# Desk-height telepresence humanoid

**Who and why**
- School robotics clubs and small research groups want a robot body through which a distant person can look, talk and gesture.
- They build it themselves and repair it between lessons.

**What it does**
- Turns its head 70° each way and nods 25°.
- Raises a straight arm forward to 140°, turns the forearm and waves: 90° of elbow in half a second.
- Leans 10° sideways from the waist and sways on the spot.
- Curtseys with 25° of knee bend and turns its legs out.
- Sits with hips and knees at 80°.
- Walking and carrying are not needed.

**Size and mass**
- 700 to 900 mm tall, so that it meets a seated person's eyes from a low table.
- Stored upright on a shelf space 400 mm wide and 250 mm deep.
- Under 4 kg, for one person to lift.

**Must fit**
- The clubs' Android phone serves as face, camera and microphone: 119 × 62.4 × 10 mm, 118 g, Micro-USB in one end and headphone jack in the other. It charges in place.
- One computer, by USB.
- The clubs' 6 V, 60 A bench supply. About 130 W in normal use.

**Use and safety**
- Indoors, in half-hour sessions.
- Stands unaided on a floor sloping up to 5°.
- One switch on the robot cuts power to all motion. Closing it again must not start anything.

**Repair**
- A failed motor is changed with hand tools, without breaking a permanent joint.
- Clubs can make broken body pieces locally.

**Volume and cost**
- 20 a year.
- Cost matters a great deal: this is a cheap product for its kind.

**Maker**
- A small prototype workshop with machine tools, sheet and wood working and 3D printing. Outside firms supply mouldings, castings, metalwork, circuit boards and hardware.

The designer's answer:

## What the gestures ask of each joint

The gestures need 21 axes: two in the neck, one in the waist, four in each arm and five in each leg. Fixed legs would save ten motors but could not curtsey or sit. Ankle roll would add two motors, mainly for walking, which nobody asks for.

I budget 3.1 kg, but an itemised estimate comes nearer 3.6 kg, so I size the joints for the latter. Standard hobby servos run directly on 6 V and contain motor, gears and position sensor. I allow about 40% of stall torque for holding.

| Axis (count) | Steady load, N m | Servo rated / peak, N m |
|---|---|---|
| Neck yaw (1), hip yaw (2) | Upright: friction and inertia only | 0.45 / 1.08 |
| Neck pitch (1) | 0.5 kg, 73 mm ahead at full nod: 0.36 | 0.45 / 1.08 |
| Shoulder pitch, roll (4) | 0.31 kg at 120 mm: 0.36 | 0.45 / 1.08 |
| Arm twist, elbow (4) | 0.13 kg at 90 mm: 0.11 | 0.45 / 1.08 |
| Waist (1) | Worst pose: 1.07, estimate | 0.8 / 1.9 |
| Hip roll, hip pitch (4) | Straight leg raised: 0.80 and 0.84, estimates | 0.8 / 1.9 |
| Knee (2) | Curtsey: 0.73 | 0.8 / 1.9 |
| Ankle (2) | Both arms forward: 0.65 | 0.8 / 1.9 |

The knee figure is for 32° of bend with the shin leaning 17°. The knee is then 48 mm ahead of the ankle. With 3.1 kg above the knees and the weight over the ankles, each knee holds 1.55 × 9.81 × 0.048 = 0.73 N m. The ankle holds 0.29 N m upright, and one arm's 0.36 N m is added.

Nine joints therefore get the MG958 and twelve the MG996R. Both have the same case, so one set of openings serves all.

## Choices that set the layout

| Question | Chosen | Alternative | Why it loses |
|---|---|---|---|
| Body | 3 mm acrylic plates | Folded 1.5 mm aluminium | 4.1 against 3.6 kg/m², and a club needs a folding machine for spares |
| Most joints | Supported on both sides | Limb on the servo output alone | On one leg, 32 N at 26 mm tips the output with 0.83 N m |
| Leg motors, except hip yaw | Stronger servo | Same servo as the arms | The knee needs 0.73 N m against 0.45 |
| Hip yaw horn | Aluminium, 12 mm wide | Plastic cross horn, 6.5 mm wide | The narrower arm has about half the section, in a weaker material, under a whole leg |

## One holder, repeated

Fourteen joints share one principle. The servo sits in one plate, and a second plate stands 29 mm behind it. Two cheeks, 52 mm apart, straddle the pair. One is screwed to the servo horn; the other turns on a flanged brass bush.

The 29 mm adds up from the contents: 23.6 mm of servo case, a 3.6 mm locknut, 1.3 mm of projecting screw and 0.5 mm of air. The pivot screw clamps the bush, which is 4 mm long with its flange, so the 3 mm cheek keeps 0.5 mm of end float.

Neck yaw, shoulder pitch, arm twist and hip yaw have no opposite pivot and hang on their servo outputs. Hip yaw is the hard case. At the hip pitch servo's 1.9 N m stall, its horn screws, 24 mm apart, each carry 79 N. Over 7.5 mm of arm, on a 12 × 2.5 mm section, that is 48 MPa, against a yield of about 240 MPa if the horn is 6061-T6; the supplier must confirm the alloy. A hip roll stall pries across the horn's 12 mm width instead, with 158 N a screw. Whether the acrylic spacer and yaw plate, and the servo's output bearing, carry these stalls isn't shown: the plates have to be calculated, and the whole joint load-tested, before release.

## Standing without balance control

The soles are 153 mm long. I estimate the centre of mass at 480 mm up and 66 mm ahead of the heel, so the robot tips backward at about 8° and forward at about 10°. The thighs slant inward by 19.5 mm, which brings the feet closer under the body.

Four degrees of hip roll make the sway. Without ankle roll, one sole lifts slightly and the other leg may take all the weight, so the controller first straightens the knees to 20°, where one knee holds an estimated 0.56 N m with the weight 17 mm behind it.

## A head built round the phone

The phone stands behind the face plate, pressed forward by foam pads on a keeper plate. Windows in the head's sides pass two right-angled plugs, and a notch in the top reaches the power key. A bought battery speaker fills the jaw.

The neck cheeks reach 50 mm up from the nod axis, which puts the chin 4 mm above it. A raised shoulder comes up to 38 mm below that axis. At 25° of nod the chin's front edge, 83.5 mm ahead, lies 83.5 × sin 25° − 4 × cos 25° = 32 mm below it, and clears the shoulder by 6 mm. With 34 mm cheeks it would lie 46 mm below, and a turned head could nod only 14°. The price is 8 mm more lever at full nod, which the neck servo holds.

## Power, stop and leads

The backpack holds a USB hub, an Arduino Mega and a power board. Twenty-one servos at 1 A draw 21 A. Starting together they would draw 52.5 A, so they start one by one behind a 30 A fuse. Each servo also has its own resettable fuse, so a jam cuts off one joint.

The rocker on top of the backpack opens the contactor that feeds all servos. The controller senses the loss and drops its enable signal, so closing the rocker should start nothing. A hung controller could defeat that, so the contactor holds itself in through a latch on the power board and, once dropped, closes again only by the start button, across the backpack's top from the rocker. The latch needs 0.12 mA to hold, 0.6 V over each of two 10 kΩ resistors. The contactor's gate circuit gives it 0.3 mA, and nothing once the rocker is open.

Cut power also drops a standing robot onto hands or off its table. It needs a separate stand whose slack strap catches the chest, in use and on the shelf; post and base have to be worked out for 3.6 kg within 400 × 250 mm. The model that follows doesn't have the stand yet, and must have it before release.

Leads run behind and inside the limbs, with slack wherever they cross a moving joint. Ten joints lie beyond the reach of the servos' 320 mm leads and get latching couplings.

## What is made, and how

| Pieces | Material | Process | What it asks of the shape |
|---|---|---|---|
| 143 plates in 56 patterns | Cast acrylic, white, black or clear | Laser cutting | Flat outlines; 3 mm tabs in 3.2 mm slots; nuts captive in the edges |
| Two hands, two feet | PLA | Filament printing | Sole on the bed; hand on its back, so layers follow the fingers |
| Power board | FR4 | Two-layer circuit board | 88 × 72 mm, four corner holes |
| Servos, horns, electronics, fasteners | Various | Bought | Standard servo openings |

At 20 robots a year no mould pays back, and a club with a laser cutter can replace any plate. Screws have nylon locking patches, or nylon-insert locknuts at the pivots, because liquid threadlocker crazes acrylic.

## Assembly and service

Each horn is screwed to its plate on the bench. The pivot locknut goes into its cemented keeper before the servo closes over it. The plate at a servo's lead is threaded over the lead afterwards.

Legs are finished on the bench, then pushed onto the hip roll splines. Chest, arms, head and backpack follow. A servo comes out in the reverse order, by screws and plugs.

## Check against the brief

| Target | Verdict |
|---|---|
| Height 700–900 mm | Met: 806 mm |
| Shelf 400 × 250 mm | Size met: 325 × 191 mm over screw heads. Upright storage missed: without power the robot is limp, and it has no stand |
| Under 4 kg | Met on the 3.6 kg estimate; to be weighed |
| Head turn 70° | Met: 80° |
| Nod 25° | Met: 30° facing ahead, and 25° with the head turned over 30°. While a turned head nods, the controller keeps the arms under 120°, clear of the brow |
| Arm 140°, forearm turn | Met: 160°, and 80° each way |
| Elbow 90° in 0.5 s | 0.3 s at the light-load speed of 300°/s; loaded, to be tested |
| Lean 10° | Travel met: 15°. The servo's load at 10° is still to be worked out. The waist's worst pose exceeds its rating and may only be passed through |
| Sway | To be tested, above all the hip roll servo's load when one leg takes the weight |
| Curtsey 25°, legs turned out | Knee load met at 25°: with the shin leaning 13.3°, 1.55 × 9.81 × 0.040 = 0.61 N m against 0.8. At 32° the 0.73 N m is too close for an estimated mass, and is to be tested. The hips turn 40°, but the soles' friction on the floor is to be tested |
| Sit at 80° | Met: hip 90°, knee 100° |
| 5° floor | About 8° by estimate; to be tested. Facing downhill at 5°, each ankle would hold 0.29 + 1.65 × 9.81 × 0.43 × sin 5° = 0.90 N m against 0.8, so whoever sets the robot up must trim the ankles until a spirit level shows the backpack upright, as the controller cannot sense tilt |
| Phone, computer and supply | Met; the phone has a room of 120 × 63 mm and charges in place, and the supply's lead needs an XT60 plug |
| About 130 W | 126 W for servos plus 3.5 W for the phone, before regulator loss: at the limit, to be measured |
| Half-hour sessions | Servo heating to be tested |
| Stop | Power cut met, but the robot goes limp and, until it has the stand, must first be seated or held. Closing the switch starts nothing, as the latch has lost its current and only the start button fires it; to be tested, also with a hung controller |
| Motor change | Met with screws and plugs; a new servo's lead must be cut and crimped, and the nod servo's stuck-on wire saddle renewed |
| Local spares | Met for plates, hands and feet |
| Low cost | Not costed; a priced parts list, servos first, must be drawn up before release |

The weakest places are the seven joints without a second bearing, above all hip yaw. Raised straight legs bring the hip servos to or over their holding rating, so those poses must be brief. The controller still needs a time limit for them and for the waist's worst pose, taken from the heating test. The arms must also be lifted off the thighs before the waist, hip roll or arm twist moves far.

design.py (build123d, millimetres) builds the pieces and their assembly, and ends with product, the parts list, where each made piece names the folder of its shop programs. Its other words: bodies: what moves as one, the first standing still; joins: how the copies of a body hold; joints: a tree, each at 0 in the pose drawn; cables: drawn only; order: each copy with the way it comes from, and how far; show: about six seconds of the product at work; yearly: how many are made in a year; spec: the ratings, loads, sizes and flows of such a product; drives: what moves each axis; tools: tool points with their payload. Part 1 of 3:

FILE: design.py
"""Halley, an 806 mm telepresence humanoid: laser-cut acrylic plates on 21 standard servos. The robot's left is +x."""

import math
from collections import defaultdict, namedtuple
from contextlib import contextmanager

from build123d import *


# ---------------------------------------------------------------- plates and their joints
T = 3.0  # cast acrylic sheet; set it to the batch's measured thickness, and the slots follow
PLAY = 0.2  # of a tab in its slot
TAB_HIGH = T - 0.05  # the washer nips the slotted plate and then lands on the tab, which keeps the strips beside the slot under 10 MPa
LEAD_IN = 0.5
TAB = 20.0
CORNER = 1.5
HOLE = 3.0  # clearance for a 4-40 screw
PIVOT_HOLE = 3.7  # clearance for a 6-32 screw
HUB_HOLE = 8.0  # reaches the horn's centre screw
POCKET = (6.5, 2.6)  # takes a 4-40 nut
LEAD_WINDOW = (9.0, 10.0)  # passes a servo plug, and leaves the lead free while the plate's tab goes into its slot

# ---------------------------------------------------------------- fasteners, 4-40 and 6-32 UNC
# Tightening in acrylic, over what the nylon takes: 4-40 to 0.1 N m, 6-32 to 0.25 N m.
SCREW_D, SCREW_PITCH = 2.85, 0.635
CAP_HEAD = (4.65, 2.85, 2.4)  # across, high, key
BUTTON_HEAD = (5.4, 1.5, 1.6)
WASHER, FLANGE_WASHER = (7.9, 0.8), (6.35, 0.6)  # across, thick
NUT_FLATS, NUT_HIGH = 6.35, 2.4
HORN_NUT = (4.75, 1.6)  # small pattern, flats and height: it lies wholly on a horn's arm, and its screw passes through
PLATE_SCREW, FACE_SCREW, FLANGE_SCREW, HORN_SCREW, SPACER_SCREW, BOARD_SCREW = 9.5, 25.4, 12.7, 7.9, 11.1, 11.1
PIVOT_D, PIVOT_PITCH, PIVOT_SCREW = 3.5, 0.794, 12.7  # stands 1.3 out of its locknut, and 0.5 off the servo
PIVOT_HEAD = (5.75, 3.5, 2.8)
LOCKNUT_FLATS, LOCKNUT_HIGH = 7.9, 3.6  # thin pattern
NUT_KEEPER_D = 16.0  # centres the locknut behind the servo, and keeps it from turning
BUSH_D, BUSH_FLANGE, THRUST = 4.8, 9.0, 0.5  # flanged brass spacer at each pivot
END_FLOAT = 0.5  # of a cheek on its bush, so that a thick sheet still turns
BUSH_HIGH = THRUST + T + END_FLOAT
BUSH_HOLE = BUSH_D + 0.3
STANDOFF, STANDOFF_FLATS = 22.2, 6.35  # between chest and backpack
SPACER, SPACER_FLATS = 3.2, 4.75  # tapped, so that it stays on its screw
PIN_D, PIN_BORE, PIN_HOLE = 2.0, 2.2, 2.3  # the wrist's pins, glued in the hand and loose in the covers
PAD, PAD_GAP = (20.0, 20.0, 3.0), 2.0  # foam behind phone, speaker and hub, squeezed by a third
SADDLE, SADDLE_WALL, SADDLE_SLIT = (16.0, 6.0, 10.0), 1.0, 1.5  # holds the leads beside a joint
COUPLING, COUPLING_LATCH = (10.0, 26.0, 5.0), (4.0, 10.0, 1.5)  # joins a servo's own lead to its extension
CLIP_D, CLIP_WALL, CLIP_W, CLIP_REACH = 9.5, 1.2, 9.5, 10.0  # P-clip for the two tethers: its loop, and from its screw to the loop's middle

# ---------------------------------------------------------------- standard-size servo: x along the case from the output, z from the flange's underside
SERVO_L, SERVO_W = 40.5, 20.0
SERVO_MID = 10.0
SERVO_DEEP, SERVO_TOP = 26.6, 10.0
FLANGE_L, FLANGE_T, FLANGE_HOLE = 54.0, 2.5, 4.2
NEAR, FAR, ACROSS = -14.0, 34.0, 5.0  # flange holes on 48 x 10
BOSS_D, BOSS_TOP = 13.0, 11.3
SPLINE_D, SPLINE_ROOT, SPLINE_TEETH, SPLINE_TOP = 5.9, 5.3, 25, 14.3
GEAR_D, GEAR_T, GEAR_Z, GEAR_PLAY = 16.0, 3.0, 5.5, 0.05  # the output gear inside the case, without its teeth
GROMMET, GROMMET_Z = (2.0, 6.0, 4.0), -20.5
SERVO_WINDOW = (41.0, 20.5)
SERVO_R, SEAM, SEAM_Z = 0.8, 0.3, (-3.5, -23.5)  # where the case's top and bottom meet its middle
CASE_SCREW_D, CASE_SCREW_SUNK, CASE_SCREW_PITCH = 3.4, 0.3, (35.0, 14.5)  # four heads in its bottom
FLANGE_RIB = (1.2, 2.0)  # thick, high
HORN_FOOT, HORN_SEAT, HORN_TOP, HORN_T = 11.6, 15.5, 16.5, 2.5
HORN_HUB, HORN_LONG, HORN_SHORT, HORN_ARM, HORN_HOLE = 9.0, 17.0, 13.0, 6.5, 12.0
HIP_HORN_ARM = 12.0
CENTRE_SCREW = 6.0

# ---------------------------------------------------------------- the holder that every pivot joint shares
INNER = 29.0
HOLDER_W = 28.5
HOLDER_L = 60.0
PIVOT_Z = -(1.5 * T + INNER)
CROSS_Z = -(T + INNER / 2)
FORK = HORN_TOP + 2 * T + INNER + THRUST  # between two cheeks
HORN_CHEEK_Z, PIVOT_CHEEK_Z = HORN_TOP + T / 2, HORN_TOP - FORK - T / 2
FORK_Z = HORN_TOP - FORK / 2
STACK = HORN_TOP + 1.5 * T + FAR  # from a flange, over horn and spacer, to the next axis
YAW_PLATE_L, YAW_PLATE_R = 42.0, 12.0
TWIST_PLATE_L = 54.0
HORN_SPACER = (34.0, 12.0)  # lifts the horn clear of the captive nuts
CHEEK_R, CHEEK_HALF, CHEEK_CORNER = 17.5, 20.5, 4.0
LIMB_START, LIMB_SCREW, LIMB_CHEEK = 23.5, 36.5, 50.5  # from the axis
BOX = 29.0  # between the front and rear cover of a limb
COVER_Y = (BOX + T) / 2

# ---------------------------------------------------------------- axes
ANKLE_Y, ANKLE_Z = 13.0, 47.5
SHIN_X, KNEE_Z = 55.0, 180.0
LEG_X, LEG_Y = 74.5, 3.0
HIP_ROLL_X, HIP_ROLL_Z = 25.0, 426.0
LINK_HALF = 10.0
HIP_YAW_Z = HIP_ROLL_Z - LINK_HALF - T
HIP_Z = HIP_YAW_Z - STACK
WAIST_Y, WAIST_Z = -29.0, 569.5
CHEST_FRONT_Y, CHEST_REAR_Y = WAIST_Y - HORN_CHEEK_Z, WAIST_Y - PIVOT_CHEEK_Z
CHEST_HALF, CHEST_TOP = 66.5, 624.0
SHOULDER_X, SHOULDER_Y, SHOULDER_Z = CHEST_HALF + T, CHEST_FRONT_Y + FAR, 609.0
ARM_X, ARM_Y = 122.0, SHOULDER_Y + FORK_Z - CROSS_Z
TWIST_Z = SHOULDER_Z - STACK
ELBOW_Z = 505.5
NECK_Y, NECK_Z = CHEST_REAR_Y + NEAR, CHEST_TOP + T
NOD_Z = NECK_Z + STACK

# ---------------------------------------------------------------- spine and pelvis
SPINE_HALF, SPINE_FLARE, SPINE_CROWN = 21.0, 29.0, 22.0
SPINE_WIDEST_Z, SPINE_NARROW_Z = 549.0, 492.0
PELVIS_HALF, PELVIS_TOP, PELVIS_BOTTOM, PELVIS_R = 43.5, 467.0, 405.5, 8.0
SPINE_SLOT, SPINE_SLOT_Z = (6.0, 18.0), 485.0
SPINE_RIB_X, SPINE_RIB_Z, SPINE_RIB_L = 15.0, 508.0, 28.0
SHELF_L, SHELF_WINDOW = 76.0, (16.0, 14.0)
LINK_OUT, LINK_ROOT = LEG_X - HIP_ROLL_X, 13.0
HIP_FRAME_FRONT, HIP_FRAME_REAR = 38.5, -28.0
HIP_REAR_SLOT = FAR - FORK - T

# ---------------------------------------------------------------- chest
CHEST_SIDE_BOTTOM, CHEST_SIDE_TOP, CHEST_SIDE_Y = 583.0, 628.0, (-54.0, 15.0)
CHEST_STEP, CHEST_TIP_HALF, CHEST_TIP_Z = 63.0, 10.0, 546.5
CHEST_TAB, CHEST_TAB_Z, CHEST_SCREW_Z = 32.0, 603.0, 592.0
DECK_HALF, DECK_Y, DECK_TAB, DECK_SCREW_X = 44.0, (-52.5, 13.5), 64.0, 20.0
STANDOFF_AT = [(s * x, z) for x, z in ((32.0, 612.0), (48.0, 588.0)) for s in (1, -1)]
CHEST_WINDOW, CHEST_WINDOW_Z = (12.0, 15.0), 602.5  # for the leads of waist and neck
CHEST_RELIEF, CHEST_RELIEF_AT = (12.0, 30.0), (19.0, 594.0)  # saves weight

# ---------------------------------------------------------------- arms
BASE_HALF, BASE_TAB = 20.0, 32.0
BRACKET = ARM_X - SHOULDER_X - HORN_CHEEK_Z  # from the roll axis to the base plate
BRACKET_END = BRACKET + 5.0
CAGE_TOP = TWIST_Z - T - ELBOW_Z
FOREARM_X = ARM_X + FORK_Z - CROSS_Z
FOREARM_END, WRIST_X, WRIST_HALF = 126.0, 5.5, 14.5
FOREARM_VENTS = [(0.5, -36.5, 23.5), (0.5, -51.5, 23.5), (3.5, -101.0, 11.5), (3.5, -111.0, 11.5)]
FOREARM_VENT_W = 3.6
FOREARM_RIBS = [(-13.0, -77.0, 102.3), (17.7, -77.0, 85.8)]  # middle of each rib, and its slope
FOREARM_TAB, FOREARM_STAGGER = 37.0, 9.0
RIB_OVER, RIB_SLOT_W = 6.0, 6.0
PIN_PITCH, PIN_UP = 7.3, 5.0
WRIST_PLAY = 0.3  # between the printed hand and each cover
TENON = (19.0, BOX - 2 * WRIST_PLAY, 10.0)  # thick, wide, high
CUFF, CUFF_R = (21.0, 32.0, 10.0), 8.0  # thick, wide, high
CUFF_LIP, CUFF_FLARE = (2.0, 0.6), 3.0  # how far it stands out under the covers and how thick; height of the slope below it
PALM = [(-8.0, 16.5, 30.0), (-20.0, 17.0, 33.0), (-33.0, 17.5, 35.5), (-44.0, 17.0, 37.0), (-48.0, 15.5, 36.5)]  # z, thick, wide
FINGER_D = 6.8
KNUCKLE = (0.35, 1.6)  # depth and half width of its groove
FINGERS = [(0.5, -13.5, 82.0), (3.5, -4.5, 86.0), (3.5, 4.5, 85.0), (0.5, 13.5, 81.0)]  # x, y, tip below the wrist
FINGER_ROOT = -44.0
THUMB_D, THUMB_L, THUMB_ROOT, THUMB_WAY = 7.2, 42.0, (-1.0, -9.5, -18.0), (-14.5, -24.0, -30.0)

# ---------------------------------------------------------------- legs
THIGH_HALF = (HIP_Z - KNEE_Z) / 2
THIGH_SHIFT = (LEG_X - SHIN_X) / 2
THIGH_X = SHIN_X + THIGH_SHIFT + FORK_Z - CROSS_Z
THIGH_KINK = THIGH_HALF - LIMB_CHEEK
THIGH_SLOPE = math.degrees(math.atan2(THIGH_KINK, THIGH_SHIFT))
THIGH_VENT, THIGH_VENT_PITCH, THIGH_VENT_COUNT = (18.0, 4.8), 14.5, 5
THIGH_RIBS = [(s * 19.3, 0.0, THIGH_SLOPE) for s in (-1, 1)]
THIGH_TAB, THIGH_STAGGER = 54.0, -15.0
SHIN_FRONT_Y, SHIN_BACK_Y = -22.5, 14.0
SHIN_NARROW_Z = (79.5, 148.0)
KNEE_NOSE, ANKLE_NOSE = (-38.0, 164.0), (-28.5, 66.0)
SHIN_PLATE, SHIN_PLATE_Z, SHIN_TAB = (43.0, 65.0), 113.7, 56.0
SHIN_VENT = (7.0, 45.0)
SHIN_REAR_Y, SHIN_REAR_Z, SHIN_REAR_TAB, SHIN_STAGGER = 8.0, (88.0, 160.0), 40.0, 12.0
FOOT_X = SHIN_X + FORK_Z - CROSS_Z
SOLE, SOLE_EDGE = 5.0, 1.5
TOE, HEEL = (42.0, -92.0, 37.0), (34.0, 61.0, 28.0)  # corners of the sole: half width, y, radius
TOE_HOLE_HALF, TOE_HOLE_Y, TOE_HOLE_R = 27.5, (-75.0, -13.0), (20.0, 11.0)
FOOT_RIB_T, FOOT_RIB_L, FOOT_RIB_HIGH = 4.0, 43.0, 10.5
FOOT_SCREW_Y, FOOT_SCREW_Z = 12.0, 10.3

# ---------------------------------------------------------------- head
HEAD_HALF, HEAD_TOP, CHIN = 67.5, 806.0, 686.0  # the chin clears a raised shoulder at 25 degrees of nod
CROWN_R, CHIN_R, NAPE_R = 22.0, 28.0, 16.0
FACE_Y, HEAD_DEEP, JAW_DEEP = -86.5, 106.0, 50.5  # the face's inner side, and the rooms behind it
HEAD_MID_Y = FACE_Y + HEAD_DEEP / 2
JAW_REAR_Y = FACE_Y + JAW_DEEP + T / 2
SCREEN, SCREEN_Z = (85.5, 52.0), 766.3
HOME_HOLE, HOME_X = (7.5, 19.0), -50.5
LENS_D, LENS_AT = 5.5, (52.0, 785.3)
SENSOR_HOLE, SENSOR_Z = (3.8, 6.6), 777.7
MOUTH = [(8.7, 716.6), (5.3, 705.4, 3.0)]
SOUND_D, SOUND_AT, SOUND_PITCH = 2.5, (33.0, 712.5), (10.0, 5.0)
FLOOR_Z, FLOOR_HALF, FLOOR_TAB, NAPE_Z = 733.5, 60.0, 40.0, 729.5
ROOF_Z, ROOF_HALF, ROOF_SCREW_X = 799.5, 50.0, -22.0
SIDE_X, SIDE_Z, SIDE_HIGH, SIDE_TAB = 61.5, 768.0, 41.0, 33.0
SIDE_SCREW_Z, SIDE_LOW_SCREW_Z = 769.5, 757.0
PORT_PLAY = 0.5  # round a plug in the phone's end, in its window in the head's side
FLOOR_WINDOWS = [(-26.0, -55.0, (44.0, 26.0)), (26.0, -55.0, (44.0, 26.0)), (-8.0, -9.0, (38.0, 32.0))]  # x, y, size; the last passes the phone's supply lead
JAW_X, JAW_Z, JAW_HIGH, JAW_TAB = 58.5, 714.5, 27.0, 21.0
JAW_TOP, JAW_RISER, JAW_TOP_TAB, JAW_SCREW_X = 728.0, 44.0, 76.0, 28.0
JAW_WINDOW = (44.0, 22.0)  # between the speaker's pads, saves weight
BUTTON_HOLE = 14.0  # a fingertip reaches the speaker's button
AUDIO_WINDOW, AUDIO_AT, FLOOR_HOLE_AT = (8.0, 16.0), (49.0, 703.0), (49.0, -24.0)  # in the jaw and the floor: passes the speaker's lead with its right-angled plug on
LEDGE_Z, LEDGE_W, LEDGE_TAB, LEDGE_WINDOW = 691.5, 64.0, 36.0, (48.0, 28.0)
NECK_CHEEK_L, NECK_TAB = FLOOR_Z - T / 2 - NOD_Z, 28.0
PHONE = (119.0, 62.4, 10.0)
PHONE_Y, PHONE_Z = FACE_Y + PHONE[2] / 2, FLOOR_Z + (T + PHONE[1]) / 2
MICRO_USB = (6.85, 1.8, 5.4)  # USB Micro-B plug shell: wide, thick, deep; its socket is in the middle of the phone's right end
JACK, JACK_Z = (3.5, 14.0), 760.5  # 3.5 mm audio jack, in the phone's left end
PHONE_PLUG_OUT, PHONE_PLUG_BACK, PHONE_LEAD_OUT = 7.3, 9.0, 5.3  # both plugs are right-angled, and end behind the face plate's rim
CHARGE_PLUG_W, PHONE_PLUG_D = 10.0, 7.0
POWER_KEY, POWER_KEY_X, KEY_NOTCH = (10.0, 2.5, 0.4), 30.0, (16.0, 11.0)  # a fingertip reaches it through the head's top
KEEPER_Y = FACE_Y + PHONE[2] + PAD_GAP + T / 2
KEEPER_HALF, KEEPER_FOOT, KEEPER_POST = 57.0, 26.0, 14.0
KEEPER_WING_Z, KEEPER_WING, KEEPER_TAB = 780.0, 13.0, 8.0  # its tabs in the head's sides, above the pads
KEEPER_WINDOW, KEEPER_PAD_X, JAW_PAD_X = (48.0, 26.0), 45.0, 35.0
SPEAKER, SPEAKER_R, SPEAKER_BUTTON = (109.0, JAW_DEEP - PAD_GAP, 38.4), 14.0, (7.0, 2.0)
SPEAKER_Z = LEDGE_Z + (T + SPEAKER[2]) / 2

# ---------------------------------------------------------------- backpack
PACK, PACK_Z, PACK_R = (132.0, 158.0), 571.5, 20.0
PACK_Y = CHEST_REAR_Y + T + STANDOFF
PACK_DEEP, HUB_ROOM = 56.5, 24.0
PACK_MID_Y = PACK_Y + (T + PACK_DEEP) / 2
MIDDLE_Y = PACK_Y + T + HUB_ROOM
PACK_SIDE_X, PACK_SIDE_Z, PACK_SIDE_L, PACK_SIDE_TAB = 58.5, 537.0, 64.0, 52.0
PACK_TOP_Z, PACK_FLOOR_Z, PACK_WALL_L, PACK_WALL_TAB = 644.5, 498.0, 112.0, 70.0
PACK_TOP_SCREW_X, PACK_FLOOR_SCREW_X = 8.5, 22.0
MIDDLE_TAB = 40.0
MIDDLE_WINDOWS = [(0.0, 537.5, (62.0, 54.0)), (22.0, 617.0, (54.0, 36.0)), (-35.0, 617.0, (28.0, 36.0))]  # air for the boards: x, z, size
BACK_WINDOWS = [(0.0, 537.5, (72.0, 50.0)), (0.0, 614.0, (46.0, 40.0))]  # air for the hub, behind spine and chest
PACK_WINDOW, PACK_WINDOW_Z = (72.0, 9.0), 581.5  # all servo leads pass here
HUB, HUB_Z, HUB_PLAY, HUB_PAD_X = (109.0, HUB_ROOM - PAD_GAP, 65.0), 537.5, 0.3, 43.0
HUB_STOP_W, HUB_STOP_TAB = 16.0, 10.0
BOARD_T = 1.6
BOARD_Y = MIDDLE_Y + T / 2 + SPACER
MEGA, MEGA_AT = (101.6, 53.3), (53.0, 588.5)  # Arduino Mega 2560, and its corner by the barrel jack
MEGA_HOLES = [(14.0, 2.5), (66.0, 35.6), (96.5, 2.5)]
SOCKET_HIGH, USB_B_HIGH = 8.5, 5.5  # above the controller's board: its pin sockets, and the middle of its USB socket
USB_A, USB_B = (5.1, 12.5, 9.0), (7.3, 8.0, 8.0)  # USB 2.0 plug shells: thick, wide, deep
BUS, BUS_AT = (88.0, 72.0), (-4.0, 539.0)
BUS_HOLES = [(sx * (BUS[0] / 2 - 4), sy * (BUS[1] / 2 - 4)) for sx in (-1, 1) for sy in (-1, 1)]
BOARD_HOLE = 3.2
PITCH = 2.54  # of pin headers, and of the leads where they lie side by side
LANES = range(-10, 11)  # one for each servo, from the robot's right to its left
HEAVY_LANES = (0, 2, 4, 5, 6)  # waist, and on each side hip roll, hip pitch, knee and ankle
HEADER_ROWS = {0: 556.0, -1: 546.5, 1: 537.0}  # three neighbouring lanes share a column of headers
SIGNAL_Z, SIGNAL_PINS = 565.0, 25  # enable, rail sense, 21 signals, a key and the ground
PLUG_HIGH = 14.0
PLUG_Y = BOARD_Y + BOARD_T + PLUG_HIGH
STOP_HEADER, PHONE_HEADER = (35.0, 550.0), (35.0, 539.0)  # x and z of the two-pin headers
PH_PITCH, PH_SHROUD, PH_OFFSET, PH_HIGH = 2.0, (5.9, 4.5, 6.0), 0.55, 8.0  # JST PH, for the phone's supply: its shroud lies off its pins; height with the plug
LEAD_D, BEND = 1.2, 6.0  # each of a servo lead's three cores, and the radius of its bends
TWIN_D = 1.4  # each core of a twin lead
END_SOCKET_AT, PLUG_PINS = (95.25, 29.25), (3.2, 43.8, 6.0)
USB_B_AT, USB_PORTS, UPSTREAM_X = (-6.3, 38.0), (-33, -23, -13, 13, 23, 33, 43), -38.0
HUB_Y = PACK_Y + (T + HUB[1]) / 2
SWITCH, SWITCH_BEZEL, SWITCH_AT = (19.0, 12.5, 12.0), (21.0, 15.0, 2.0), (34.5, 81.8)  # the stop: a rocker on top of the backpack
SWITCH_TAG, SWITCH_TAG_PITCH = (0.8, 4.8, 7.0), 7.0
START_AT, START_HEADER = (-24.0, 81.8), (-38.0, 550.0)  # the start button, well away from the stop, and x and z of its two-pin header
INLET, INLET_AT = (36.0, 16.0), (-23.0, 71.0)  # opening for an XT60 plug and the two fingers that pull it
TETHER_WINDOW, CLIP_AT = (20.0, 14.0), (-13.0, 48.0)  # passes the computer's Mini-B plug; the P-clip's screw
FLOOR_VENT, FLOOR_VENT_AT = (40.0, 16.0), (26.0, 71.0)  # air for the power board
TOP_VENT, TOP_VENT_AT = (46.0, 28.0), (-25.0, 57.0)  # lets it out again

# ---------------------------------------------------------------- T-slots: where they enter a plate's edge, and which screw they take
Fixing = namedtuple("Fixing", "screw grip nut stem")
PLAIN = Fixing("Plate screw", T, 2.5, 6.5)
FLANGED = Fixing("Flange screw", T + FLANGE_T, 3.8, 7.4)
DEEP = Fixing("Face screw", T, 18.0, 22.5)  # the nut lies behind the phone and its plugs
LOW = PLAIN._replace(screw="Horn screw")  # its low head clears the turning hip
NARROW = PLAIN._replace(screw="Short screw")  # its small washer clears a servo
EAST, NORTH, WEST, SOUTH = 0, 90, 180, 270
Tee = namedtuple("Tee", "x y out fixing", defaults=[PLAIN])

NEAR_TEE = Tee(INNER / 2, ACROSS, EAST, FLANGED)
FAR_TEE = Tee(INNER / 2, -ACROSS, EAST, FLANGED)
PIVOT_TEE = Tee(-INNER / 2, -ACROSS, WEST)
CAGE_FRONT_TEE, CAGE_REAR_TEE = Tee(-ACROSS, CAGE_TOP, NORTH, FLANGED), Tee(ACROSS, CAGE_TOP, NORTH, FLANGED)
SPINE_RIB_TEES = [Tee(INNER / 2, 0, EAST), Tee(-INNER / 2, 0, WEST)]
SHELF_FRONT_TEES = [Tee(s * (HIP_ROLL_X - ACROSS), -INNER / 2, SOUTH) for s in (1, -1)]
SHELF_REAR_TEES = [Tee(s * (HIP_ROLL_X - ACROSS), INNER / 2, NORTH, FLANGED) for s in (1, -1)]
LINK_TOP_TEE = Tee(LINK_OUT + ACROSS, LINK_HALF, NORTH, NARROW)
LINK_FLANGE_TEE, LINK_LOW_TEE = Tee(LINK_OUT - ACROSS, -LINK_HALF, SOUTH, FLANGED), Tee(LINK_OUT - ACROSS, -LINK_HALF, SOUTH, LOW)
DECK_TEES = [Tee(s * DECK_SCREW_X, CHEST_TOP - WAIST_Z, NORTH) for s in (1, -1)]
NECK_SERVO_TEE = Tee(-ACROSS, CHEST_TOP - WAIST_Z, NORTH, FLANGED)
CHEST_FRONT_TEES = [Tee(s * CHEST_HALF, SHOULDER_Z - ACROSS - WAIST_Z, out, FLANGED) for s, out in ((1, EAST), (-1, WEST))]
CHEST_REAR_TEES = [Tee(s * CHEST_HALF, CHEST_SCREW_Z - WAIST_Z, out) for s, out in ((1, EAST), (-1, WEST))]
BASE_TEES = [Tee(FORK / 2, 0, EAST), Tee(-FORK / 2, 0, WEST)]
FOREARM_TEES = [Tee(FORK / 2, -LIMB_SCREW, EAST), Tee(-FORK / 2, -LIMB_SCREW, WEST)]
THIGH_TEES = [Tee(end * THIGH_SHIFT + s * FORK / 2, end * (THIGH_HALF - LIMB_SCREW), out) for end in (1, -1) for s, out in ((1, EAST), (-1, WEST))]
FOREARM_RIB_TEES = [Tee(FOREARM_STAGGER, -BOX / 2, SOUTH), Tee(-FOREARM_STAGGER, BOX / 2, NORTH)]
THIGH_RIB_TEES = [Tee(THIGH_STAGGER, -BOX / 2, SOUTH), Tee(-THIGH_STAGGER, BOX / 2, NORTH)]
SHIN_TEE = Tee(SHIN_FRONT_Y - LEG_Y, SHIN_PLATE_Z - KNEE_Z, WEST)
SHIN_REAR_TEES = [Tee(INNER / 2, -SHIN_STAGGER, EAST), Tee(-INNER / 2, SHIN_STAGGER, WEST)]
NECK_CHEEK_TEE = Tee(NECK_CHEEK_L, 0, EAST)
FLOOR_TEE = Tee(0, HEAD_DEEP / 2, NORTH)
ROOF_TEES = [Tee(ROOF_SCREW_X, -HEAD_DEEP / 2, SOUTH, DEEP), Tee(0, HEAD_DEEP / 2, NORTH)]
SIDE_REAR_TEE = Tee(HEAD_DEEP / 2, SIDE_SCREW_Z - SIDE_Z, EAST)
SIDE_LEFT_TEE, SIDE_RIGHT_TEE = (Tee(-HEAD_DEEP / 2, z - SIDE_Z, WEST, DEEP) for z in (SIDE_SCREW_Z, SIDE_LOW_SCREW_Z))
JAW_SIDE_TEES = [Tee(-JAW_DEEP / 2, 0, WEST), Tee(JAW_DEEP / 2, 0, EAST)]
JAW_TOP_TEES = [Tee(s * JAW_SCREW_X, FLOOR_Z - T / 2 - CHIN, NORTH) for s in (1, -1)]
LEDGE_TEE = Tee(0, JAW_DEEP / 2, NORTH)
PACK_TEES = [Tee(0, -PACK_DEEP / 2, SOUTH), Tee(0, PACK_DEEP / 2, NORTH)]
PACK_TOP_TEES, PACK_FLOOR_TEES = ([tee._replace(x=x) for tee in PACK_TEES] for x in (PACK_TOP_SCREW_X, PACK_FLOOR_SCREW_X))


# ================================================================ sketch features
def on_edge(x, y, out):
    """A place on a plate's edge, with Y pointing out of the plate."""
    return Location((x, y, 0), out - NORTH)


def outline(*corners, mode=Mode.ADD):
    """A polygon through corners (x, y) or (x, y, radius)."""
    with BuildSketch(mode=Mode.PRIVATE) as shape:
        Polygon(*[corner[:2] for corner in corners], align=None)
        for x, y, *radius in corners:
            if radius:
                fillet(shape.vertices().sort_by_distance((x, y))[0], radius[0])
    add(shape.sketch, mode=mode)


def both_sides(*corners):
    """The corners of a right half, from the bottom up, and those of the left half."""
    return [*corners, *[(-x, *rest) for x, *rest in reversed(corners)]]


def tangent(x, y, radius):
    """Where the line from (x, y) touches a circle about the origin, on its anticlockwise side."""
    angle = math.atan2(y, x) + math.acos(radius / math.hypot(x, y))
    return radius * math.cos(angle), radius * math.sin(angle)


def cheek(*corners):
    """A round end about the origin that runs out along +X; corners are those of its upper edge, from the round end outward."""
    upper = [tangent(*corners[0][:2], CHEEK_R), *corners]
    Circle(CHEEK_R)
    outline(*[(x, -y, *r) for x, y, *r in upper], *reversed(upper))


def tab(x, y, out, length=TAB):
    """A tab with lead-in chamfers."""
    half = length / 2
    with Locations(on_edge(x, y, out)):
        Polygon(*both_sides((half, -1), (half, TAB_HIGH - LEAD_IN), (half - LEAD_IN, TAB_HIGH)), align=None)


def tab_slot(x, y, along, length=TAB):
    with Locations((x, y)):
        Rectangle(length + PLAY, T + PLAY, rotation=along, mode=Mode.SUBTRACT)


def nut_slots(*tees):
    """The way for a screw into the plate's edge, crossed by the pocket of its nut."""
    for x, y, out, fixing in tees:
        with Locations(on_edge(x, y, out) * Pos(0, -fixing.stem)):
            Rectangle(HOLE, fixing.stem + T, align=(Align.CENTER, Align.MIN), mode=Mode.SUBTRACT)
        with Locations(on_edge(x, y, out) * Pos(0, -fixing.nut)):
            Rectangle(*POCKET, align=(Align.CENTER, Align.MAX), mode=Mode.SUBTRACT)


def holes(d, *points):
    with Locations(*points):
        Circle(d / 2, mode=Mode.SUBTRACT)


def window(x, y, size, radius=1.0, rotation=0):
    with Locations((x, y)):
        RectangleRounded(*size, radius, rotation=rotation, mode=Mode.SUBTRACT)


def horn_holes(along=EAST):
    Circle(HUB_HOLE / 2, mode=Mode.SUBTRACT)
    with PolarLocations(HORN_HOLE, 2, along):
        Circle(HOLE / 2, mode=Mode.SUBTRACT)


def servo_seat(x, y, along, tabs=(NEAR, FAR)):
    """Window of a standard servo whose output is at (x, y), with a notch for its grommet. Each pair of flange holes is a slot, which takes a cross plate's tab if it is named in tabs."""
    place = Location((x, y, 0), along)
    with Locations(place * Pos(SERVO_MID, 0)):
        Rectangle(*SERVO_WINDOW, mode=Mode.SUBTRACT)
    with Locations(place * Pos(NEAR, 0)):
        Rectangle(-NEAR, GROMMET[1] + 0.5, align=(Align.MIN, Align.CENTER), mode=Mode.SUBTRACT)
    for end in (NEAR, FAR):
        with Locations(place * Pos(end, 0)):
            if end in tabs:
                Rectangle(T + PLAY, TAB + PLAY, mode=Mode.SUBTRACT)
            else:
                SlotCenterToCenter(2 * ACROSS, HOLE, rotation=NORTH, mode=Mode.SUBTRACT)


def pivot_seat(x, y, along):
    """What faces a servo across its holder: the pivot's hole and the slots of both cross plates."""
    holes(PIVOT_HOLE, (x, y))
    with Locations(*[Location((x, y, 0), along) * Pos(end, 0) for end in (NEAR, FAR)]):
        Rectangle(T + PLAY, TAB + PLAY, mode=Mode.SUBTRACT)


def cross_tabs():
    tab(INNER / 2, 0, EAST)
    tab(-INNER / 2, 0, WEST)


# ================================================================ holder plates
def make_servo_frame():
    with BuildPart() as part:
        with BuildSketch():
            with Locations((SERVO_MID, 0)):
                RectangleRounded(HOLDER_L, HOLDER_W, CORNER)
            servo_seat(0, 0, EAST)
        extrude(amount=T / 2, both=True)
    return part.part


def make_pivot_plate():
    with BuildPart() as part:
        with BuildSketch():
            with Locations((SERVO_MID, 0)):
                RectangleRounded(HOLDER_L, HOLDER_W, CORNER)
            pivot_seat(0, 0, EAST)
        extrude(amount=T / 2, both=True)
    return part.part


def make_cross_plate():
    """Joins a holder at the servo's lead."""
    with BuildPart() as part:
        with BuildSketch():
            Rectangle(INNER, HOLDER_W)
            cross_tabs()
            nut_slots(NEAR_TEE)
            window(GROMMET_Z - CROSS_Z, 0, LEAD_WINDOW)
        extrude(amount=T / 2, both=True)
    return part.part


def make_end_plate():
    """Closes the knee and the ankle holder in front."""
    with BuildPart() as part:
        with BuildSketch():
            Rectangle(INNER, HOLDER_W)
            cross_tabs()
            nut_slots(FAR_TEE, PIVOT_TEE)
        extrude(amount=T / 2, both=True)
    return part.part


def make_yaw_plate():
    """Carries the neck or a hip holder on the horn of its yaw servo."""
    with BuildPart() as part:
        with BuildSketch():
            RectangleRounded(INNER, YAW_PLATE_L, YAW_PLATE_R)
            Rectangle(INNER, HOLDER_W)
            cross_tabs()
            nut_slots(FAR_TEE, PIVOT_TEE)
            horn_holes(NORTH)
        extrude(amount=T / 2, both=True)
    return part.part


def make_twist_plate():
    """Floor of the shoulder roll holder, on the horn of the twist servo."""
    with BuildPart() as part:
        with BuildSketch():
            RectangleRounded(INNER, TWIST_PLATE_L, CHEEK_CORNER)
            cross_tabs()
            nut_slots(FAR_TEE, PIVOT_TEE)
            horn_holes(NORTH)
        extrude(amount=T / 2, both=True)
    return part.part


def make_horn_spacer():
    with BuildPart() as part:
        with BuildSketch():
            SlotOverall(*HORN_SPACER)
            horn_holes()
        extrude(amount=T / 2, both=True)
    return part.part


def make_nut_keeper():
    """Cemented behind a pivot's hole. The servo's bottom stands too near for the locknut to leave it."""
    with BuildPart() as part:
        with BuildSketch():
            Circle(NUT_KEEPER_D / 2)
            RegularPolygon((LOCKNUT_FLATS + PLAY) / 2, 6, major_radius=False, mode=Mode.SUBTRACT)
        extrude(amount=T / 2, both=True)
    return part.part


# ================================================================ spine, pelvis and hip links
def spine_outline():
    """Spine and pelvis in one, about the waist axis."""
    widest = (SPINE_FLARE, SPINE_WIDEST_Z - WAIST_Z)
    Circle(SPINE_CROWN)
    outline(*both_sides(
        (PELVIS_HALF, PELVIS_BOTTOM - WAIST_Z, PELVIS_R), (PELVIS_HALF, PELVIS_TOP - WAIST_Z, PELVIS_R),
        (SPINE_HALF, PELVIS_TOP - WAIST_Z, CORNER), (SPINE_HALF, SPINE_NARROW_Z - WAIST_Z), widest, tangent(*widest, SPINE_CROWN)))
    window(0, SPINE_SLOT_Z - WAIST_Z, SPINE_SLOT, 2.0)
    for s in (1, -1):
        tab_slot(s * SPINE_RIB_X, SPINE_RIB_Z - WAIST_Z, NORTH)


def make_spine_front():
    with BuildPart() as part:
        with BuildSketch():
            spine_outline()
            servo_seat(0, 0, SOUTH, tabs=())
            for s in (1, -1):
                holes(PIVOT_HOLE, (s * HIP_ROLL_X, HIP_ROLL_Z - WAIST_Z))
                tab_slot(s * HIP_ROLL_X, HIP_ROLL_Z + FAR - WAIST_Z, EAST)
        extrude(amount=T / 2, both=True)
    return part.part


def make_spine_rear():
    with BuildPart() as part:
        with BuildSketch():
            spine_outline()
            holes(PIVOT_HOLE, (0, 0))
            for s in (1, -1):
                servo_seat(s * HIP_ROLL_X, HIP_ROLL_Z - WAIST_Z, NORTH, tabs=(FAR,))
        extrude(amount=T / 2, both=True)
    return part.part


def make_spine_rib():
    with BuildPart() as part:
        with BuildSketch():
            Rectangle(INNER, SPINE_RIB_L)
            cross_tabs()
            nut_slots(*SPINE_RIB_TEES)
        extrude(amount=T / 2, both=True)
    return part.part


def make_pelvis_shelf():
    with BuildPart() as part:
        with BuildSketch():
            Rectangle(SHELF_L, INNER)
            for s in (1, -1):
                tab(s * HIP_ROLL_X, INNER / 2, NORTH)
                tab(s * HIP_ROLL_X, -INNER / 2, SOUTH)
            nut_slots(*SHELF_FRONT_TEES, *SHELF_REAR_TEES)
            window(0, 0, SHELF_WINDOW, 2.0)
        extrude(amount=T / 2, both=True)
    return part.part


def hip_link_outline():
    root = LINK_OUT - HOLDER_W / 2 - PLAY
    cheek((root, LINK_ROOT), (root, LINK_HALF), (LINK_OUT + HOLDER_W / 2, LINK_HALF))
    tab(LINK_OUT, LINK_HALF, NORTH)
    tab(LINK_OUT, -LINK_HALF, SOUTH)


def make_hip_front_link():
    with BuildPart() as part:
        with BuildSketch():
            hip_link_outline()
            nut_slots(LINK_TOP_TEE, LINK_FLANGE_TEE)
            holes(BUSH_HOLE, (0, 0))
        extrude(amount=T / 2, both=True)
    return part.part


def make_hip_rear_link():
    with BuildPart() as part:
        with BuildSketch():
            hip_link_outline()
            nut_slots(LINK_TOP_TEE, LINK_LOW_TEE)
            horn_holes()
        extrude(amount=T / 2, both=True)
    return part.part


def hip_frame_outline():
    with Locations(((HIP_FRAME_FRONT + HIP_FRAME_REAR) / 2, 0)):
        RectangleRounded(HIP_FRAME_FRONT - HIP_FRAME_REAR, HOLDER_W, CORNER)
    tab_slot(HIP_REAR_SLOT, 0, NORTH)


def make_hip_top_frame():
    with BuildPart() as part:
        with BuildSketch():
            hip_frame_outline()
            tab_slot(FAR, 0, NORTH)
            with Locations((SERVO_MID, 0)):
                Rectangle(*SERVO_WINDOW, mode=Mode.SUBTRACT)
        extrude(amount=T / 2, both=True)
    return part.part


def make_hip_bottom_frame():
    with BuildPart() as part:
        with BuildSketch():
            hip_frame_outline()
            servo_seat(0, 0, EAST, tabs=(FAR,))
        extrude(amount=T / 2, both=True)
    return part.part


# ================================================================ chest
def chest_outline():
    """About the waist axis."""
    low, top = CHEST_SIDE_BOTTOM - WAIST_Z, CHEST_TOP - WAIST_Z
    outline(*both_sides((CHEST_TIP_HALF, CHEST_TIP_Z - WAIST_Z, CHEEK_CORNER), (CHEST_STEP, low), (CHEST_HALF, low), (CHEST_HALF, top)))
    tab(0, top, NORTH, DECK_TAB)
    tab(CHEST_HALF, CHEST_TAB_Z - WAIST_Z, EAST, CHEST_TAB)
    tab(-CHEST_HALF, CHEST_TAB_Z - WAIST_Z, WEST, CHEST_TAB)


def make_chest_front():
    with BuildPart() as part:
        with BuildSketch():
            chest_outline()
            nut_slots(*DECK_TEES, *CHEST_FRONT_TEES)
            horn_holes()
        extrude(amount=T / 2, both=True)
    return part.part


def make_chest_rear():
    with BuildPart() as part:
        with BuildSketch():
            chest_outline()
            nut_slots(*DECK_TEES, NECK_SERVO_TEE, *CHEST_REAR_TEES)
            holes(BUSH_HOLE, (0, 0))
            holes(HOLE, *[(x, z - WAIST_Z) for x, z in STANDOFF_AT])
            window(0, CHEST_WINDOW_Z - WAIST_Z, CHEST_WINDOW, 2.0)
            for s in (1, -1):
                window(s * (SHOULDER_X + GROMMET_Z), SHOULDER_Z - WAIST_Z, LEAD_WINDOW)
                window(s * CHEST_RELIEF_AT[0], CHEST_RELIEF_AT[1] - WAIST_Z, CHEST_RELIEF, CHEEK_CORNER)
        extrude(amount=T / 2, both=True)
    return part.part


def make_chest_side():
    """About the shoulder pitch axis, X to the rear."""
    front, rear = (y - SHOULDER_Y for y in CHEST_SIDE_Y)
    low, top = CHEST_SIDE_BOTTOM - SHOULDER_Z, CHEST_SIDE_TOP - SHOULDER_Z
    with BuildPart() as part:
        with BuildSketch():
            outline((front, low, 2.0), (rear, low, 2.0), (rear, top, 2.0), (front, top, 2.0))
            servo_seat(0, 0, WEST, tabs=())
            for y in (CHEST_FRONT_Y, CHEST_REAR_Y):
                tab_slot(y - SHOULDER_Y, CHEST_TAB_Z - SHOULDER_Z, NORTH, CHEST_TAB)
        extrude(amount=T / 2, both=True)
    return part.part


def make_deck():
    """About the neck's yaw axis."""
    front, rear = (y - NECK_Y for y in DECK_Y)
    with BuildPart() as part:
        with BuildSketch():
            outline(*both_sides((DECK_HALF, front, CORNER), (DECK_HALF, rear, CORNER)))
            servo_seat(0, 0, SOUTH, tabs=())
            for y in (CHEST_FRONT_Y, CHEST_REAR_Y):
                tab_slot(0, y - NECK_Y, EAST, DECK_TAB)
        extrude(amount=T / 2, both=True)
    return part.part


# ================================================================ shoulder and upper arm
def make_shoulder_base():
    with BuildPart() as part:
        with BuildSketch():
            Rectangle(FORK, 2 * BASE_HALF)
            tab(FORK / 2, 0, EAST, BASE_TAB)
            tab(-FORK / 2, 0, WEST, BASE_TAB)
            nut_slots(*BASE_TEES)
            horn_holes()
        extrude(amount=T / 2, both=True)
    return part.part


def shoulder_cheek_outline():
    cheek((BRACKET_END, CHEEK_HALF, CHEEK_CORNER))
    tab_slot(BRACKET, 0, NORTH, BASE_TAB)


def make_shoulder_horn_cheek():
    with BuildPart() as part:
        with BuildSketch():
            shoulder_cheek_outline()
            horn_holes()
        extrude(amount=T / 2, both=True)
    return part.part


def make_shoulder_pivot_cheek():
    with BuildPart() as part:
        with BuildSketch():
            shoulder_cheek_outline()
            holes(BUSH_HOLE, (0, 0))
        extrude(amount=T / 2, both=True)
    return part.part


def cage_outline():
    """Cross plate of the elbow and the twist servo at once, about the elbow's height."""
    outline(*both_sides((INNER / 2, -HOLDER_W / 2), (INNER / 2, CAGE_TOP)))
    cross_tabs()
    tab(0, CAGE_TOP, NORTH)


def make_cage_front():
    with BuildPart() as part:
        with BuildSketch():
            cage_outline()
            nut_slots(NEAR_TEE, CAGE_FRONT_TEE)
            window(GROMMET_Z - CROSS_Z, 0, LEAD_WINDOW)
            window(0, TWIST_Z + GROMMET_Z - ELBOW_Z, LEAD_WINDOW, rotation=NORTH)
        extrude(amount=T / 2, both=True)
    return part.part


def make_cage_rear():
    with BuildPart() as part:
        with BuildSketch():
            cage_outline()
            nut_slots(FAR_TEE, PIVOT_TEE, CAGE_REAR_TEE)
        extrude(amount=T / 2, both=True)
    return part.part


# ================================================================ forearm and thigh
def limb_cheek_outline():
    cheek((LIMB_START, CHEEK_HALF), (LIMB_CHEEK, CHEEK_HALF, CHEEK_CORNER))
    for s in (1, -1):
        tab_slot(LIMB_SCREW, s * COVER_Y, EAST)


def make_limb_horn_cheek():
    with BuildPart() as part:
        with BuildSketch():
            limb_cheek_outline()
            horn_holes()
        extrude(amount=T / 2, both=True)
    return part.part


def make_limb_pivot_cheek():
    with BuildPart() as part:
        with BuildSketch():
            limb_cheek_outline()
            holes(BUSH_HOLE, (0, 0))
        extrude(amount=T / 2, both=True)
    return part.part


def make_forearm_cover():
    """About the elbow axis, X outward."""
    half = FORK / 2
    with BuildPart() as part:
        with BuildSketch():
            outline((WRIST_X + WRIST_HALF, -FOREARM_END), (half, -LIMB_CHEEK), (half, -LIMB_START),
                    (-half, -LIMB_START), (-half, -LIMB_CHEEK), (WRIST_X - WRIST_HALF, -FOREARM_END))
            for tee in FOREARM_TEES:
                tab(*tee[:3])
            nut_slots(*FOREARM_TEES)
            for rib in FOREARM_RIBS:
                tab_slot(*rib, FOREARM_TAB)
            for x, y, length in FOREARM_VENTS:
                with Locations((x, y)):
                    SlotOverall(length, FOREARM_VENT_W, mode=Mode.SUBTRACT)
            with Locations((WRIST_X, PIN_UP - FOREARM_END)), GridLocations(PIN_PITCH, 0, 3, 1):
                Circle(PIN_HOLE / 2, mode=Mode.SUBTRACT)
        extrude(amount=T / 2, both=True)
    return part.part


def make_thigh_cover():
    """About its middle, X outward."""
    half, end = FORK / 2, THIGH_HALF - LIMB_START
    outer = [(half - THIGH_SHIFT, -end), (half - THIGH_SHIFT, -THIGH_KINK), (half + THIGH_SHIFT, THIGH_KINK), (half + THIGH_SHIFT, end)]
    with BuildPart() as part:
        with BuildSketch():
            outline(*outer, *[(-x, -y) for x, y in outer])
            for tee in THIGH_TEES:
                tab(*tee[:3])
            nut_slots(*THIGH_TEES)
            for rib in THIGH_RIBS:
                tab_slot(*rib, THIGH_TAB)
            for k in range(THIGH_VENT_COUNT):
                y = (k - (THIGH_VENT_COUNT - 1) / 2) * THIGH_VENT_PITCH
                window(y * THIGH_SHIFT / THIGH_KINK, y, THIGH_VENT, CORNER)
        extrude(amount=T / 2, both=True)
    return part.part


def rib_outline(length):
    """Holds the two covers of a limb apart."""
    Rectangle(length + 2 * RIB_OVER, BOX)
    tab(0, BOX / 2, NORTH, length)
    tab(0, -BOX / 2, SOUTH, length)
    SlotOverall(length, RIB_SLOT_W, mode=Mode.SUBTRACT)


def make_forearm_rib():
    with BuildPart() as part:
        with BuildSketch():
            rib_outline(FOREARM_TAB)
            nut_slots(*FOREARM_RIB_TEES)
        extrude(amount=T / 2, both=True)
    return part.part


def make_thigh_rib():
    with BuildPart() as part:
        with BuildSketch():
            rib_outline(THIGH_TAB)
            nut_slots(*THIGH_RIB_TEES)
        extrude(amount=T / 2, both=True)
    return part.part


# ================================================================ hands
def digit(root, way, length, d, knuckle):
    """A round finger with a groove at its knuckle."""
    r, (groove, half) = d / 2, KNUCKLE
    place = Plane(root, z_dir=way)
    with BuildSketch(Plane(root, x_dir=place.x_dir, z_dir=-place.y_dir), mode=Mode.PRIVATE) as section:
        with BuildLine():
            Polyline((0, length), (0, 0), (r, 0), (r, knuckle - half))
            ThreePointArc((r, knuckle - half), (r - groove, knuckle), (r, knuckle + half))
            Line((r, knuckle + half), (r, length - r))
            RadiusArc((r, length - r), (0, length), -r)
        make_face()
    revolve(section.sketch, Axis(root, way))


def make_left_hand():
    """About the middle of the wrist; the palm faces -X."""
    (thick, wide, high), (lip, lip_high) = CUFF, CUFF_LIP
    with BuildPart() as part:
        for z, across, along in PALM:
            with BuildSketch(Plane.XY.offset(z)):
                RectangleRounded(across, along, 0.45 * across)
        loft()
        with BuildSketch():
            RectangleRounded(thick, wide, CUFF_R)
        extrude(amount=-high)
        with BuildSketch():
            RectangleRounded(thick + 2 * lip, wide + 2 * lip, CUFF_R + lip)
        extrude(amount=-lip_high)
        for z, out in ((lip_high, lip), (lip_high + CUFF_FLARE, 0)):
            with BuildSketch(Plane.XY.offset(-z)):
                RectangleRounded(thick + 2 * out, wide + 2 * out, CUFF_R + out)
        loft(ruled=True)
        with BuildSketch():
            Rectangle(*TENON[:2])
        extrude(amount=TENON[2])
        chamfer(part.edges().group_by(Axis.Z)[-1], LEAD_IN)
        for x, y, tip in FINGERS:
            length = tip + FINGER_ROOT
            digit((x, y, FINGER_ROOT), (0, 0, -1), length, FINGER_D, 0.5 * length)
        digit(THUMB_ROOT, THUMB_WAY, THUMB_L, THUMB_D, 0.55 * THUMB_L)
        with BuildSketch(Plane.XZ):
            with Locations((0, PIN_UP + WRIST_PLAY)), GridLocations(PIN_PITCH, 0, 3, 1):
                Circle(PIN_BORE / 2)
        extrude(amount=BOX / 2, both=True, mode=Mode.SUBTRACT)
    return part.part


def make_right_hand():
    with BuildPart() as part:
        add(mirror(make_left_hand(), Plane.YZ, mode=Mode.PRIVATE))
    return part.part


# ================================================================ shin and foot
ANKLE_ON_SHIN = (ANKLE_Y - LEG_Y, ANKLE_Z - KNEE_Z)

def shin_outline():
    """Side of the shin, about the knee axis, X to the rear."""
    half, heel = HOLDER_W / 2, HOLDER_L / 2 - SERVO_MID
    low, high = SHIN_NARROW_Z
    corners = [(ANKLE_NOSE[0], ANKLE_Z - half, CORNER), (ANKLE_Y + heel, ANKLE_Z - half, CORNER), (ANKLE_Y + heel, ANKLE_Z + half),
               (SHIN_BACK_Y, low), (SHIN_BACK_Y, high), (LEG_Y + heel, KNEE_Z - half), (LEG_Y + heel, KNEE_Z + half, CORNER),
               (KNEE_NOSE[0], KNEE_Z + half, CHEEK_CORNER), KNEE_NOSE, (SHIN_FRONT_Y, high), (SHIN_FRONT_Y, low), ANKLE_NOSE]
    outline(*[(y - LEG_Y, z - KNEE_Z, *r) for y, z, *r in corners])
    tab(*SHIN_TEE[:3], SHIN_TAB)
    nut_slots(SHIN_TEE)
    tab_slot(SHIN_REAR_Y - LEG_Y, SHIN_PLATE_Z - KNEE_Z, NORTH, SHIN_REAR_TAB)


def make_shin_outer():
    with BuildPart() as part:
        with BuildSketch():
            shin_outline()
            servo_seat(0, 0, WEST)
            servo_seat(*ANKLE_ON_SHIN, WEST)
        extrude(amount=T / 2, both=True)
    return part.part


def make_shin_inner():
    with BuildPart() as part:
        with BuildSketch():
            shin_outline()
            pivot_seat(0, 0, WEST)
            pivot_seat(*ANKLE_ON_SHIN, WEST)
        extrude(amount=T / 2, both=True)
    return part.part


def make_shin_front():
    with BuildPart() as part:
        with BuildSketch():
            RectangleRounded(*SHIN_PLATE, CHEEK_CORNER)
            for s in (1, -1):
                tab_slot(s * (INNER + T) / 2, 0, NORTH, SHIN_TAB)
            window(0, 0, SHIN_VENT, 2.0)
        extrude(amount=T / 2, both=True)
    return part.part


def make_shin_rear():
    low, high = (z - SHIN_PLATE_Z for z in SHIN_REAR_Z)
    with BuildPart() as part:
        with BuildSketch():
            outline(*both_sides((INNER / 2, low), (INNER / 2, high)))
            tab(INNER / 2, 0, EAST, SHIN_REAR_TAB)
            tab(-INNER / 2, 0, WEST, SHIN_REAR_TAB)
            nut_slots(*SHIN_REAR_TEES)
        extrude(amount=T / 2, both=True)
    return part.part


def ankle_cheek_outline():
    cheek((ANKLE_Z - SOLE, FOOT_RIB_L / 2))
    holes(HOLE, *[(ANKLE_Z - FOOT_SCREW_Z, s * FOOT_SCREW_Y) for s in (1, -1)])


def make_ankle_horn_cheek():
    with BuildPart() as part:
        with BuildSketch():
            ankle_cheek_outline()
            horn_holes()
        extrude(amount=T / 2, both=True)
    return part.part


def make_ankle_pivot_cheek():
    with BuildPart() as part:
        with BuildSketch():
            ankle_cheek_outline()
            holes(BUSH_HOLE, (0, 0))
        extrude(amount=T / 2, both=True)
    return part.part


def make_foot():
    """The same for left and right: an open sole, and two ribs for the ankle cheeks."""
    (toe, instep), (toe_r, instep_r) = TOE_HOLE_Y, TOE_HOLE_R
    with BuildPart() as part:
        with BuildSketch():
            outline(*both_sides(TOE, HEEL))
            outline(*both_sides((TOE_HOLE_HALF, toe, toe_r), (TOE_HOLE_HALF, instep, instep_r)), mode=Mode.SUBTRACT)
        extrude(amount=SOLE)
        fillet(part.edges().group_by(Axis.Z)[-1], SOLE_EDGE)
        chamfer(part.edges().group_by(Axis.Z)[0], LEAD_IN)
        with BuildSketch(Plane.XY.offset(SOLE)):
            with Locations((0, ANKLE_Y)), GridLocations(FORK - FOOT_RIB_T, 0, 2, 1):
                Rectangle(FOOT_RIB_T, FOOT_RIB_L)
        extrude(amount=FOOT_RIB_HIGH)
        chamfer(part.edges().filter_by(Axis.Y).group_by(Axis.Z)[-1], LEAD_IN)
        with BuildSketch(Plane.YZ):
            with Locations((ANKLE_Y, FOOT_SCREW_Z)), GridLocations(2 * FOOT_SCREW_Y, 0, 2, 1):
                Circle((HOLE + PLAY) / 2)
        extrude(amount=FORK / 2, both=True, mode=Mode.SUBTRACT)
    return part.part


# ================================================================ neck and head; upright plates that face front or rear have their origin at the chin
def neck_cheek_outline():
    cheek((NECK_CHEEK_L, CHEEK_HALF))
    tab(*NECK_CHEEK_TEE[:3], NECK_TAB)
    nut_slots(NECK_CHEEK_TEE)


def make_neck_horn_cheek():
    with BuildPart() as part:
        with BuildSketch():
            neck_cheek_outline()
            horn_holes()
        extrude(amount=T / 2, both=True)
    return part.part


def make_neck_pivot_cheek():
    with BuildPart() as part:
        with BuildSketch():
            neck_cheek_outline()
            holes(BUSH_HOLE, (0, 0))
        extrude(amount=T / 2, both=True)
    return part.part


def make_face_plate():
    with BuildPart() as part:
        with BuildSketch():
            outline(*both_sides((HEAD_HALF, 0, CHIN_R), (HEAD_HALF, HEAD_TOP - CHIN, CROWN_R)))
            with Locations((0, SCREEN_Z - CHIN)):
                Rectangle(*SCREEN, mode=Mode.SUBTRACT)
            window(HOME_X, SCREEN_Z - CHIN, HOME_HOLE, 2.5)
            window(LENS_AT[0], SENSOR_Z - CHIN, SENSOR_HOLE)
            holes(LENS_D, (LENS_AT[0], LENS_AT[1] - CHIN))
            holes(HOLE, (ROOF_SCREW_X, ROOF_Z - CHIN))
            outline(*both_sides(*[(x, z - CHIN, *r) for x, z, *r in reversed(MOUTH)]), mode=Mode.SUBTRACT)
            for s in (1, -1):
                tab_slot(s * SIDE_X, SIDE_Z - CHIN, NORTH, SIDE_TAB)
                tab_slot(s * JAW_X, JAW_Z - CHIN, NORTH, JAW_TAB)
                with Locations((s * SOUND_AT[0], SOUND_AT[1] - CHIN)), GridLocations(*SOUND_PITCH, 2, 2):
                    Circle(SOUND_D / 2, mode=Mode.SUBTRACT)
        extrude(amount=T / 2, both=True)
    return part.part


def make_head_rear():
    with BuildPart() as part:
        with BuildSketch():
            outline(*both_sides((HEAD_HALF, NAPE_Z - CHIN, NAPE_R), (HEAD_HALF, HEAD_TOP - CHIN, CROWN_R)))
            holes(HOLE, (0, ROOF_Z - CHIN))
            tab_slot(0, FLOOR_Z - CHIN, EAST, FLOOR_TAB)
            for s in (1, -1):
                tab_slot(s * SIDE_X, SIDE_Z - CHIN, NORTH, SIDE_TAB)
        extrude(amount=T / 2, both=True)
    return part.part


def make_head_floor():
    with BuildPart() as part:
        with BuildSketch():
            RectangleRounded(2 * FLOOR_HALF, HEAD_DEEP, CORNER)
            tab(*FLOOR_TEE[:3], FLOOR_TAB)
            nut_slots(FLOOR_TEE)
            for z in (HORN_CHEEK_Z, PIVOT_CHEEK_Z):
                tab_slot(CROSS_Z - z, NECK_Y - HEAD_MID_Y, NORTH, NECK_TAB)
            tab_slot(0, JAW_REAR_Y - HEAD_MID_Y, EAST, JAW_TOP_TAB)
            tab_slot(0, KEEPER_Y - HEAD_MID_Y, EAST, FLOOR_TAB)
            window(FLOOR_HOLE_AT[0], FLOOR_HOLE_AT[1] - HEAD_MID_Y, AUDIO_WINDOW, 2.0)
            for x, y, size in FLOOR_WINDOWS:
                window(x, y - HEAD_MID_Y, size, CHEEK_CORNER)
        extrude(amount=T / 2, both=True)
    return part.part


def make_head_top():
    with BuildPart() as part:
        with BuildSketch():
            RectangleRounded(2 * ROOF_HALF, HEAD_DEEP, CORNER)
            nut_slots(*ROOF_TEES)
            window(POWER_KEY_X, -HEAD_DEEP / 2, (KEY_NOTCH[0], 2 * KEY_NOTCH[1]), CHEEK_CORNER)
        extrude(amount=T / 2, both=True)
    return part.part


def head_side_outline(plug_z, plug_wide):
    """With a window for a plug in the phone's end; the tab in front of it stays whole, so that the screw's washer lands on it."""
    port = (PHONE_PLUG_D / 2 + PHONE_PLUG_BACK + 2 * PORT_PLAY, plug_wide + 2 * PORT_PLAY)
    Rectangle(HEAD_DEEP, SIDE_HIGH)
    tab(HEAD_DEEP / 2, 0, EAST, SIDE_TAB)
    tab(-HEAD_DEEP / 2, 0, WEST, SIDE_TAB)
    window(PHONE_Y + (PHONE_PLUG_BACK - PHONE_PLUG_D / 2) / 2 - HEAD_MID_Y, plug_z - SIDE_Z, port, 2.0)
    tab_slot(KEEPER_Y - HEAD_MID_Y, KEEPER_WING_Z - SIDE_Z, NORTH, KEEPER_TAB)


def make_head_left_side():
    with BuildPart() as part:
        with BuildSketch():
            head_side_outline(JACK_Z, PHONE_PLUG_D)
            nut_slots(SIDE_REAR_TEE, SIDE_LEFT_TEE)
        extrude(amount=T / 2, both=True)
    return part.part


def make_head_right_side():
    with BuildPart() as part:
        with BuildSketch():
            head_side_outline(PHONE_Z, CHARGE_PLUG_W)
            nut_slots(SIDE_REAR_TEE, SIDE_RIGHT_TEE)
        extrude(amount=T / 2, both=True)
    return part.part
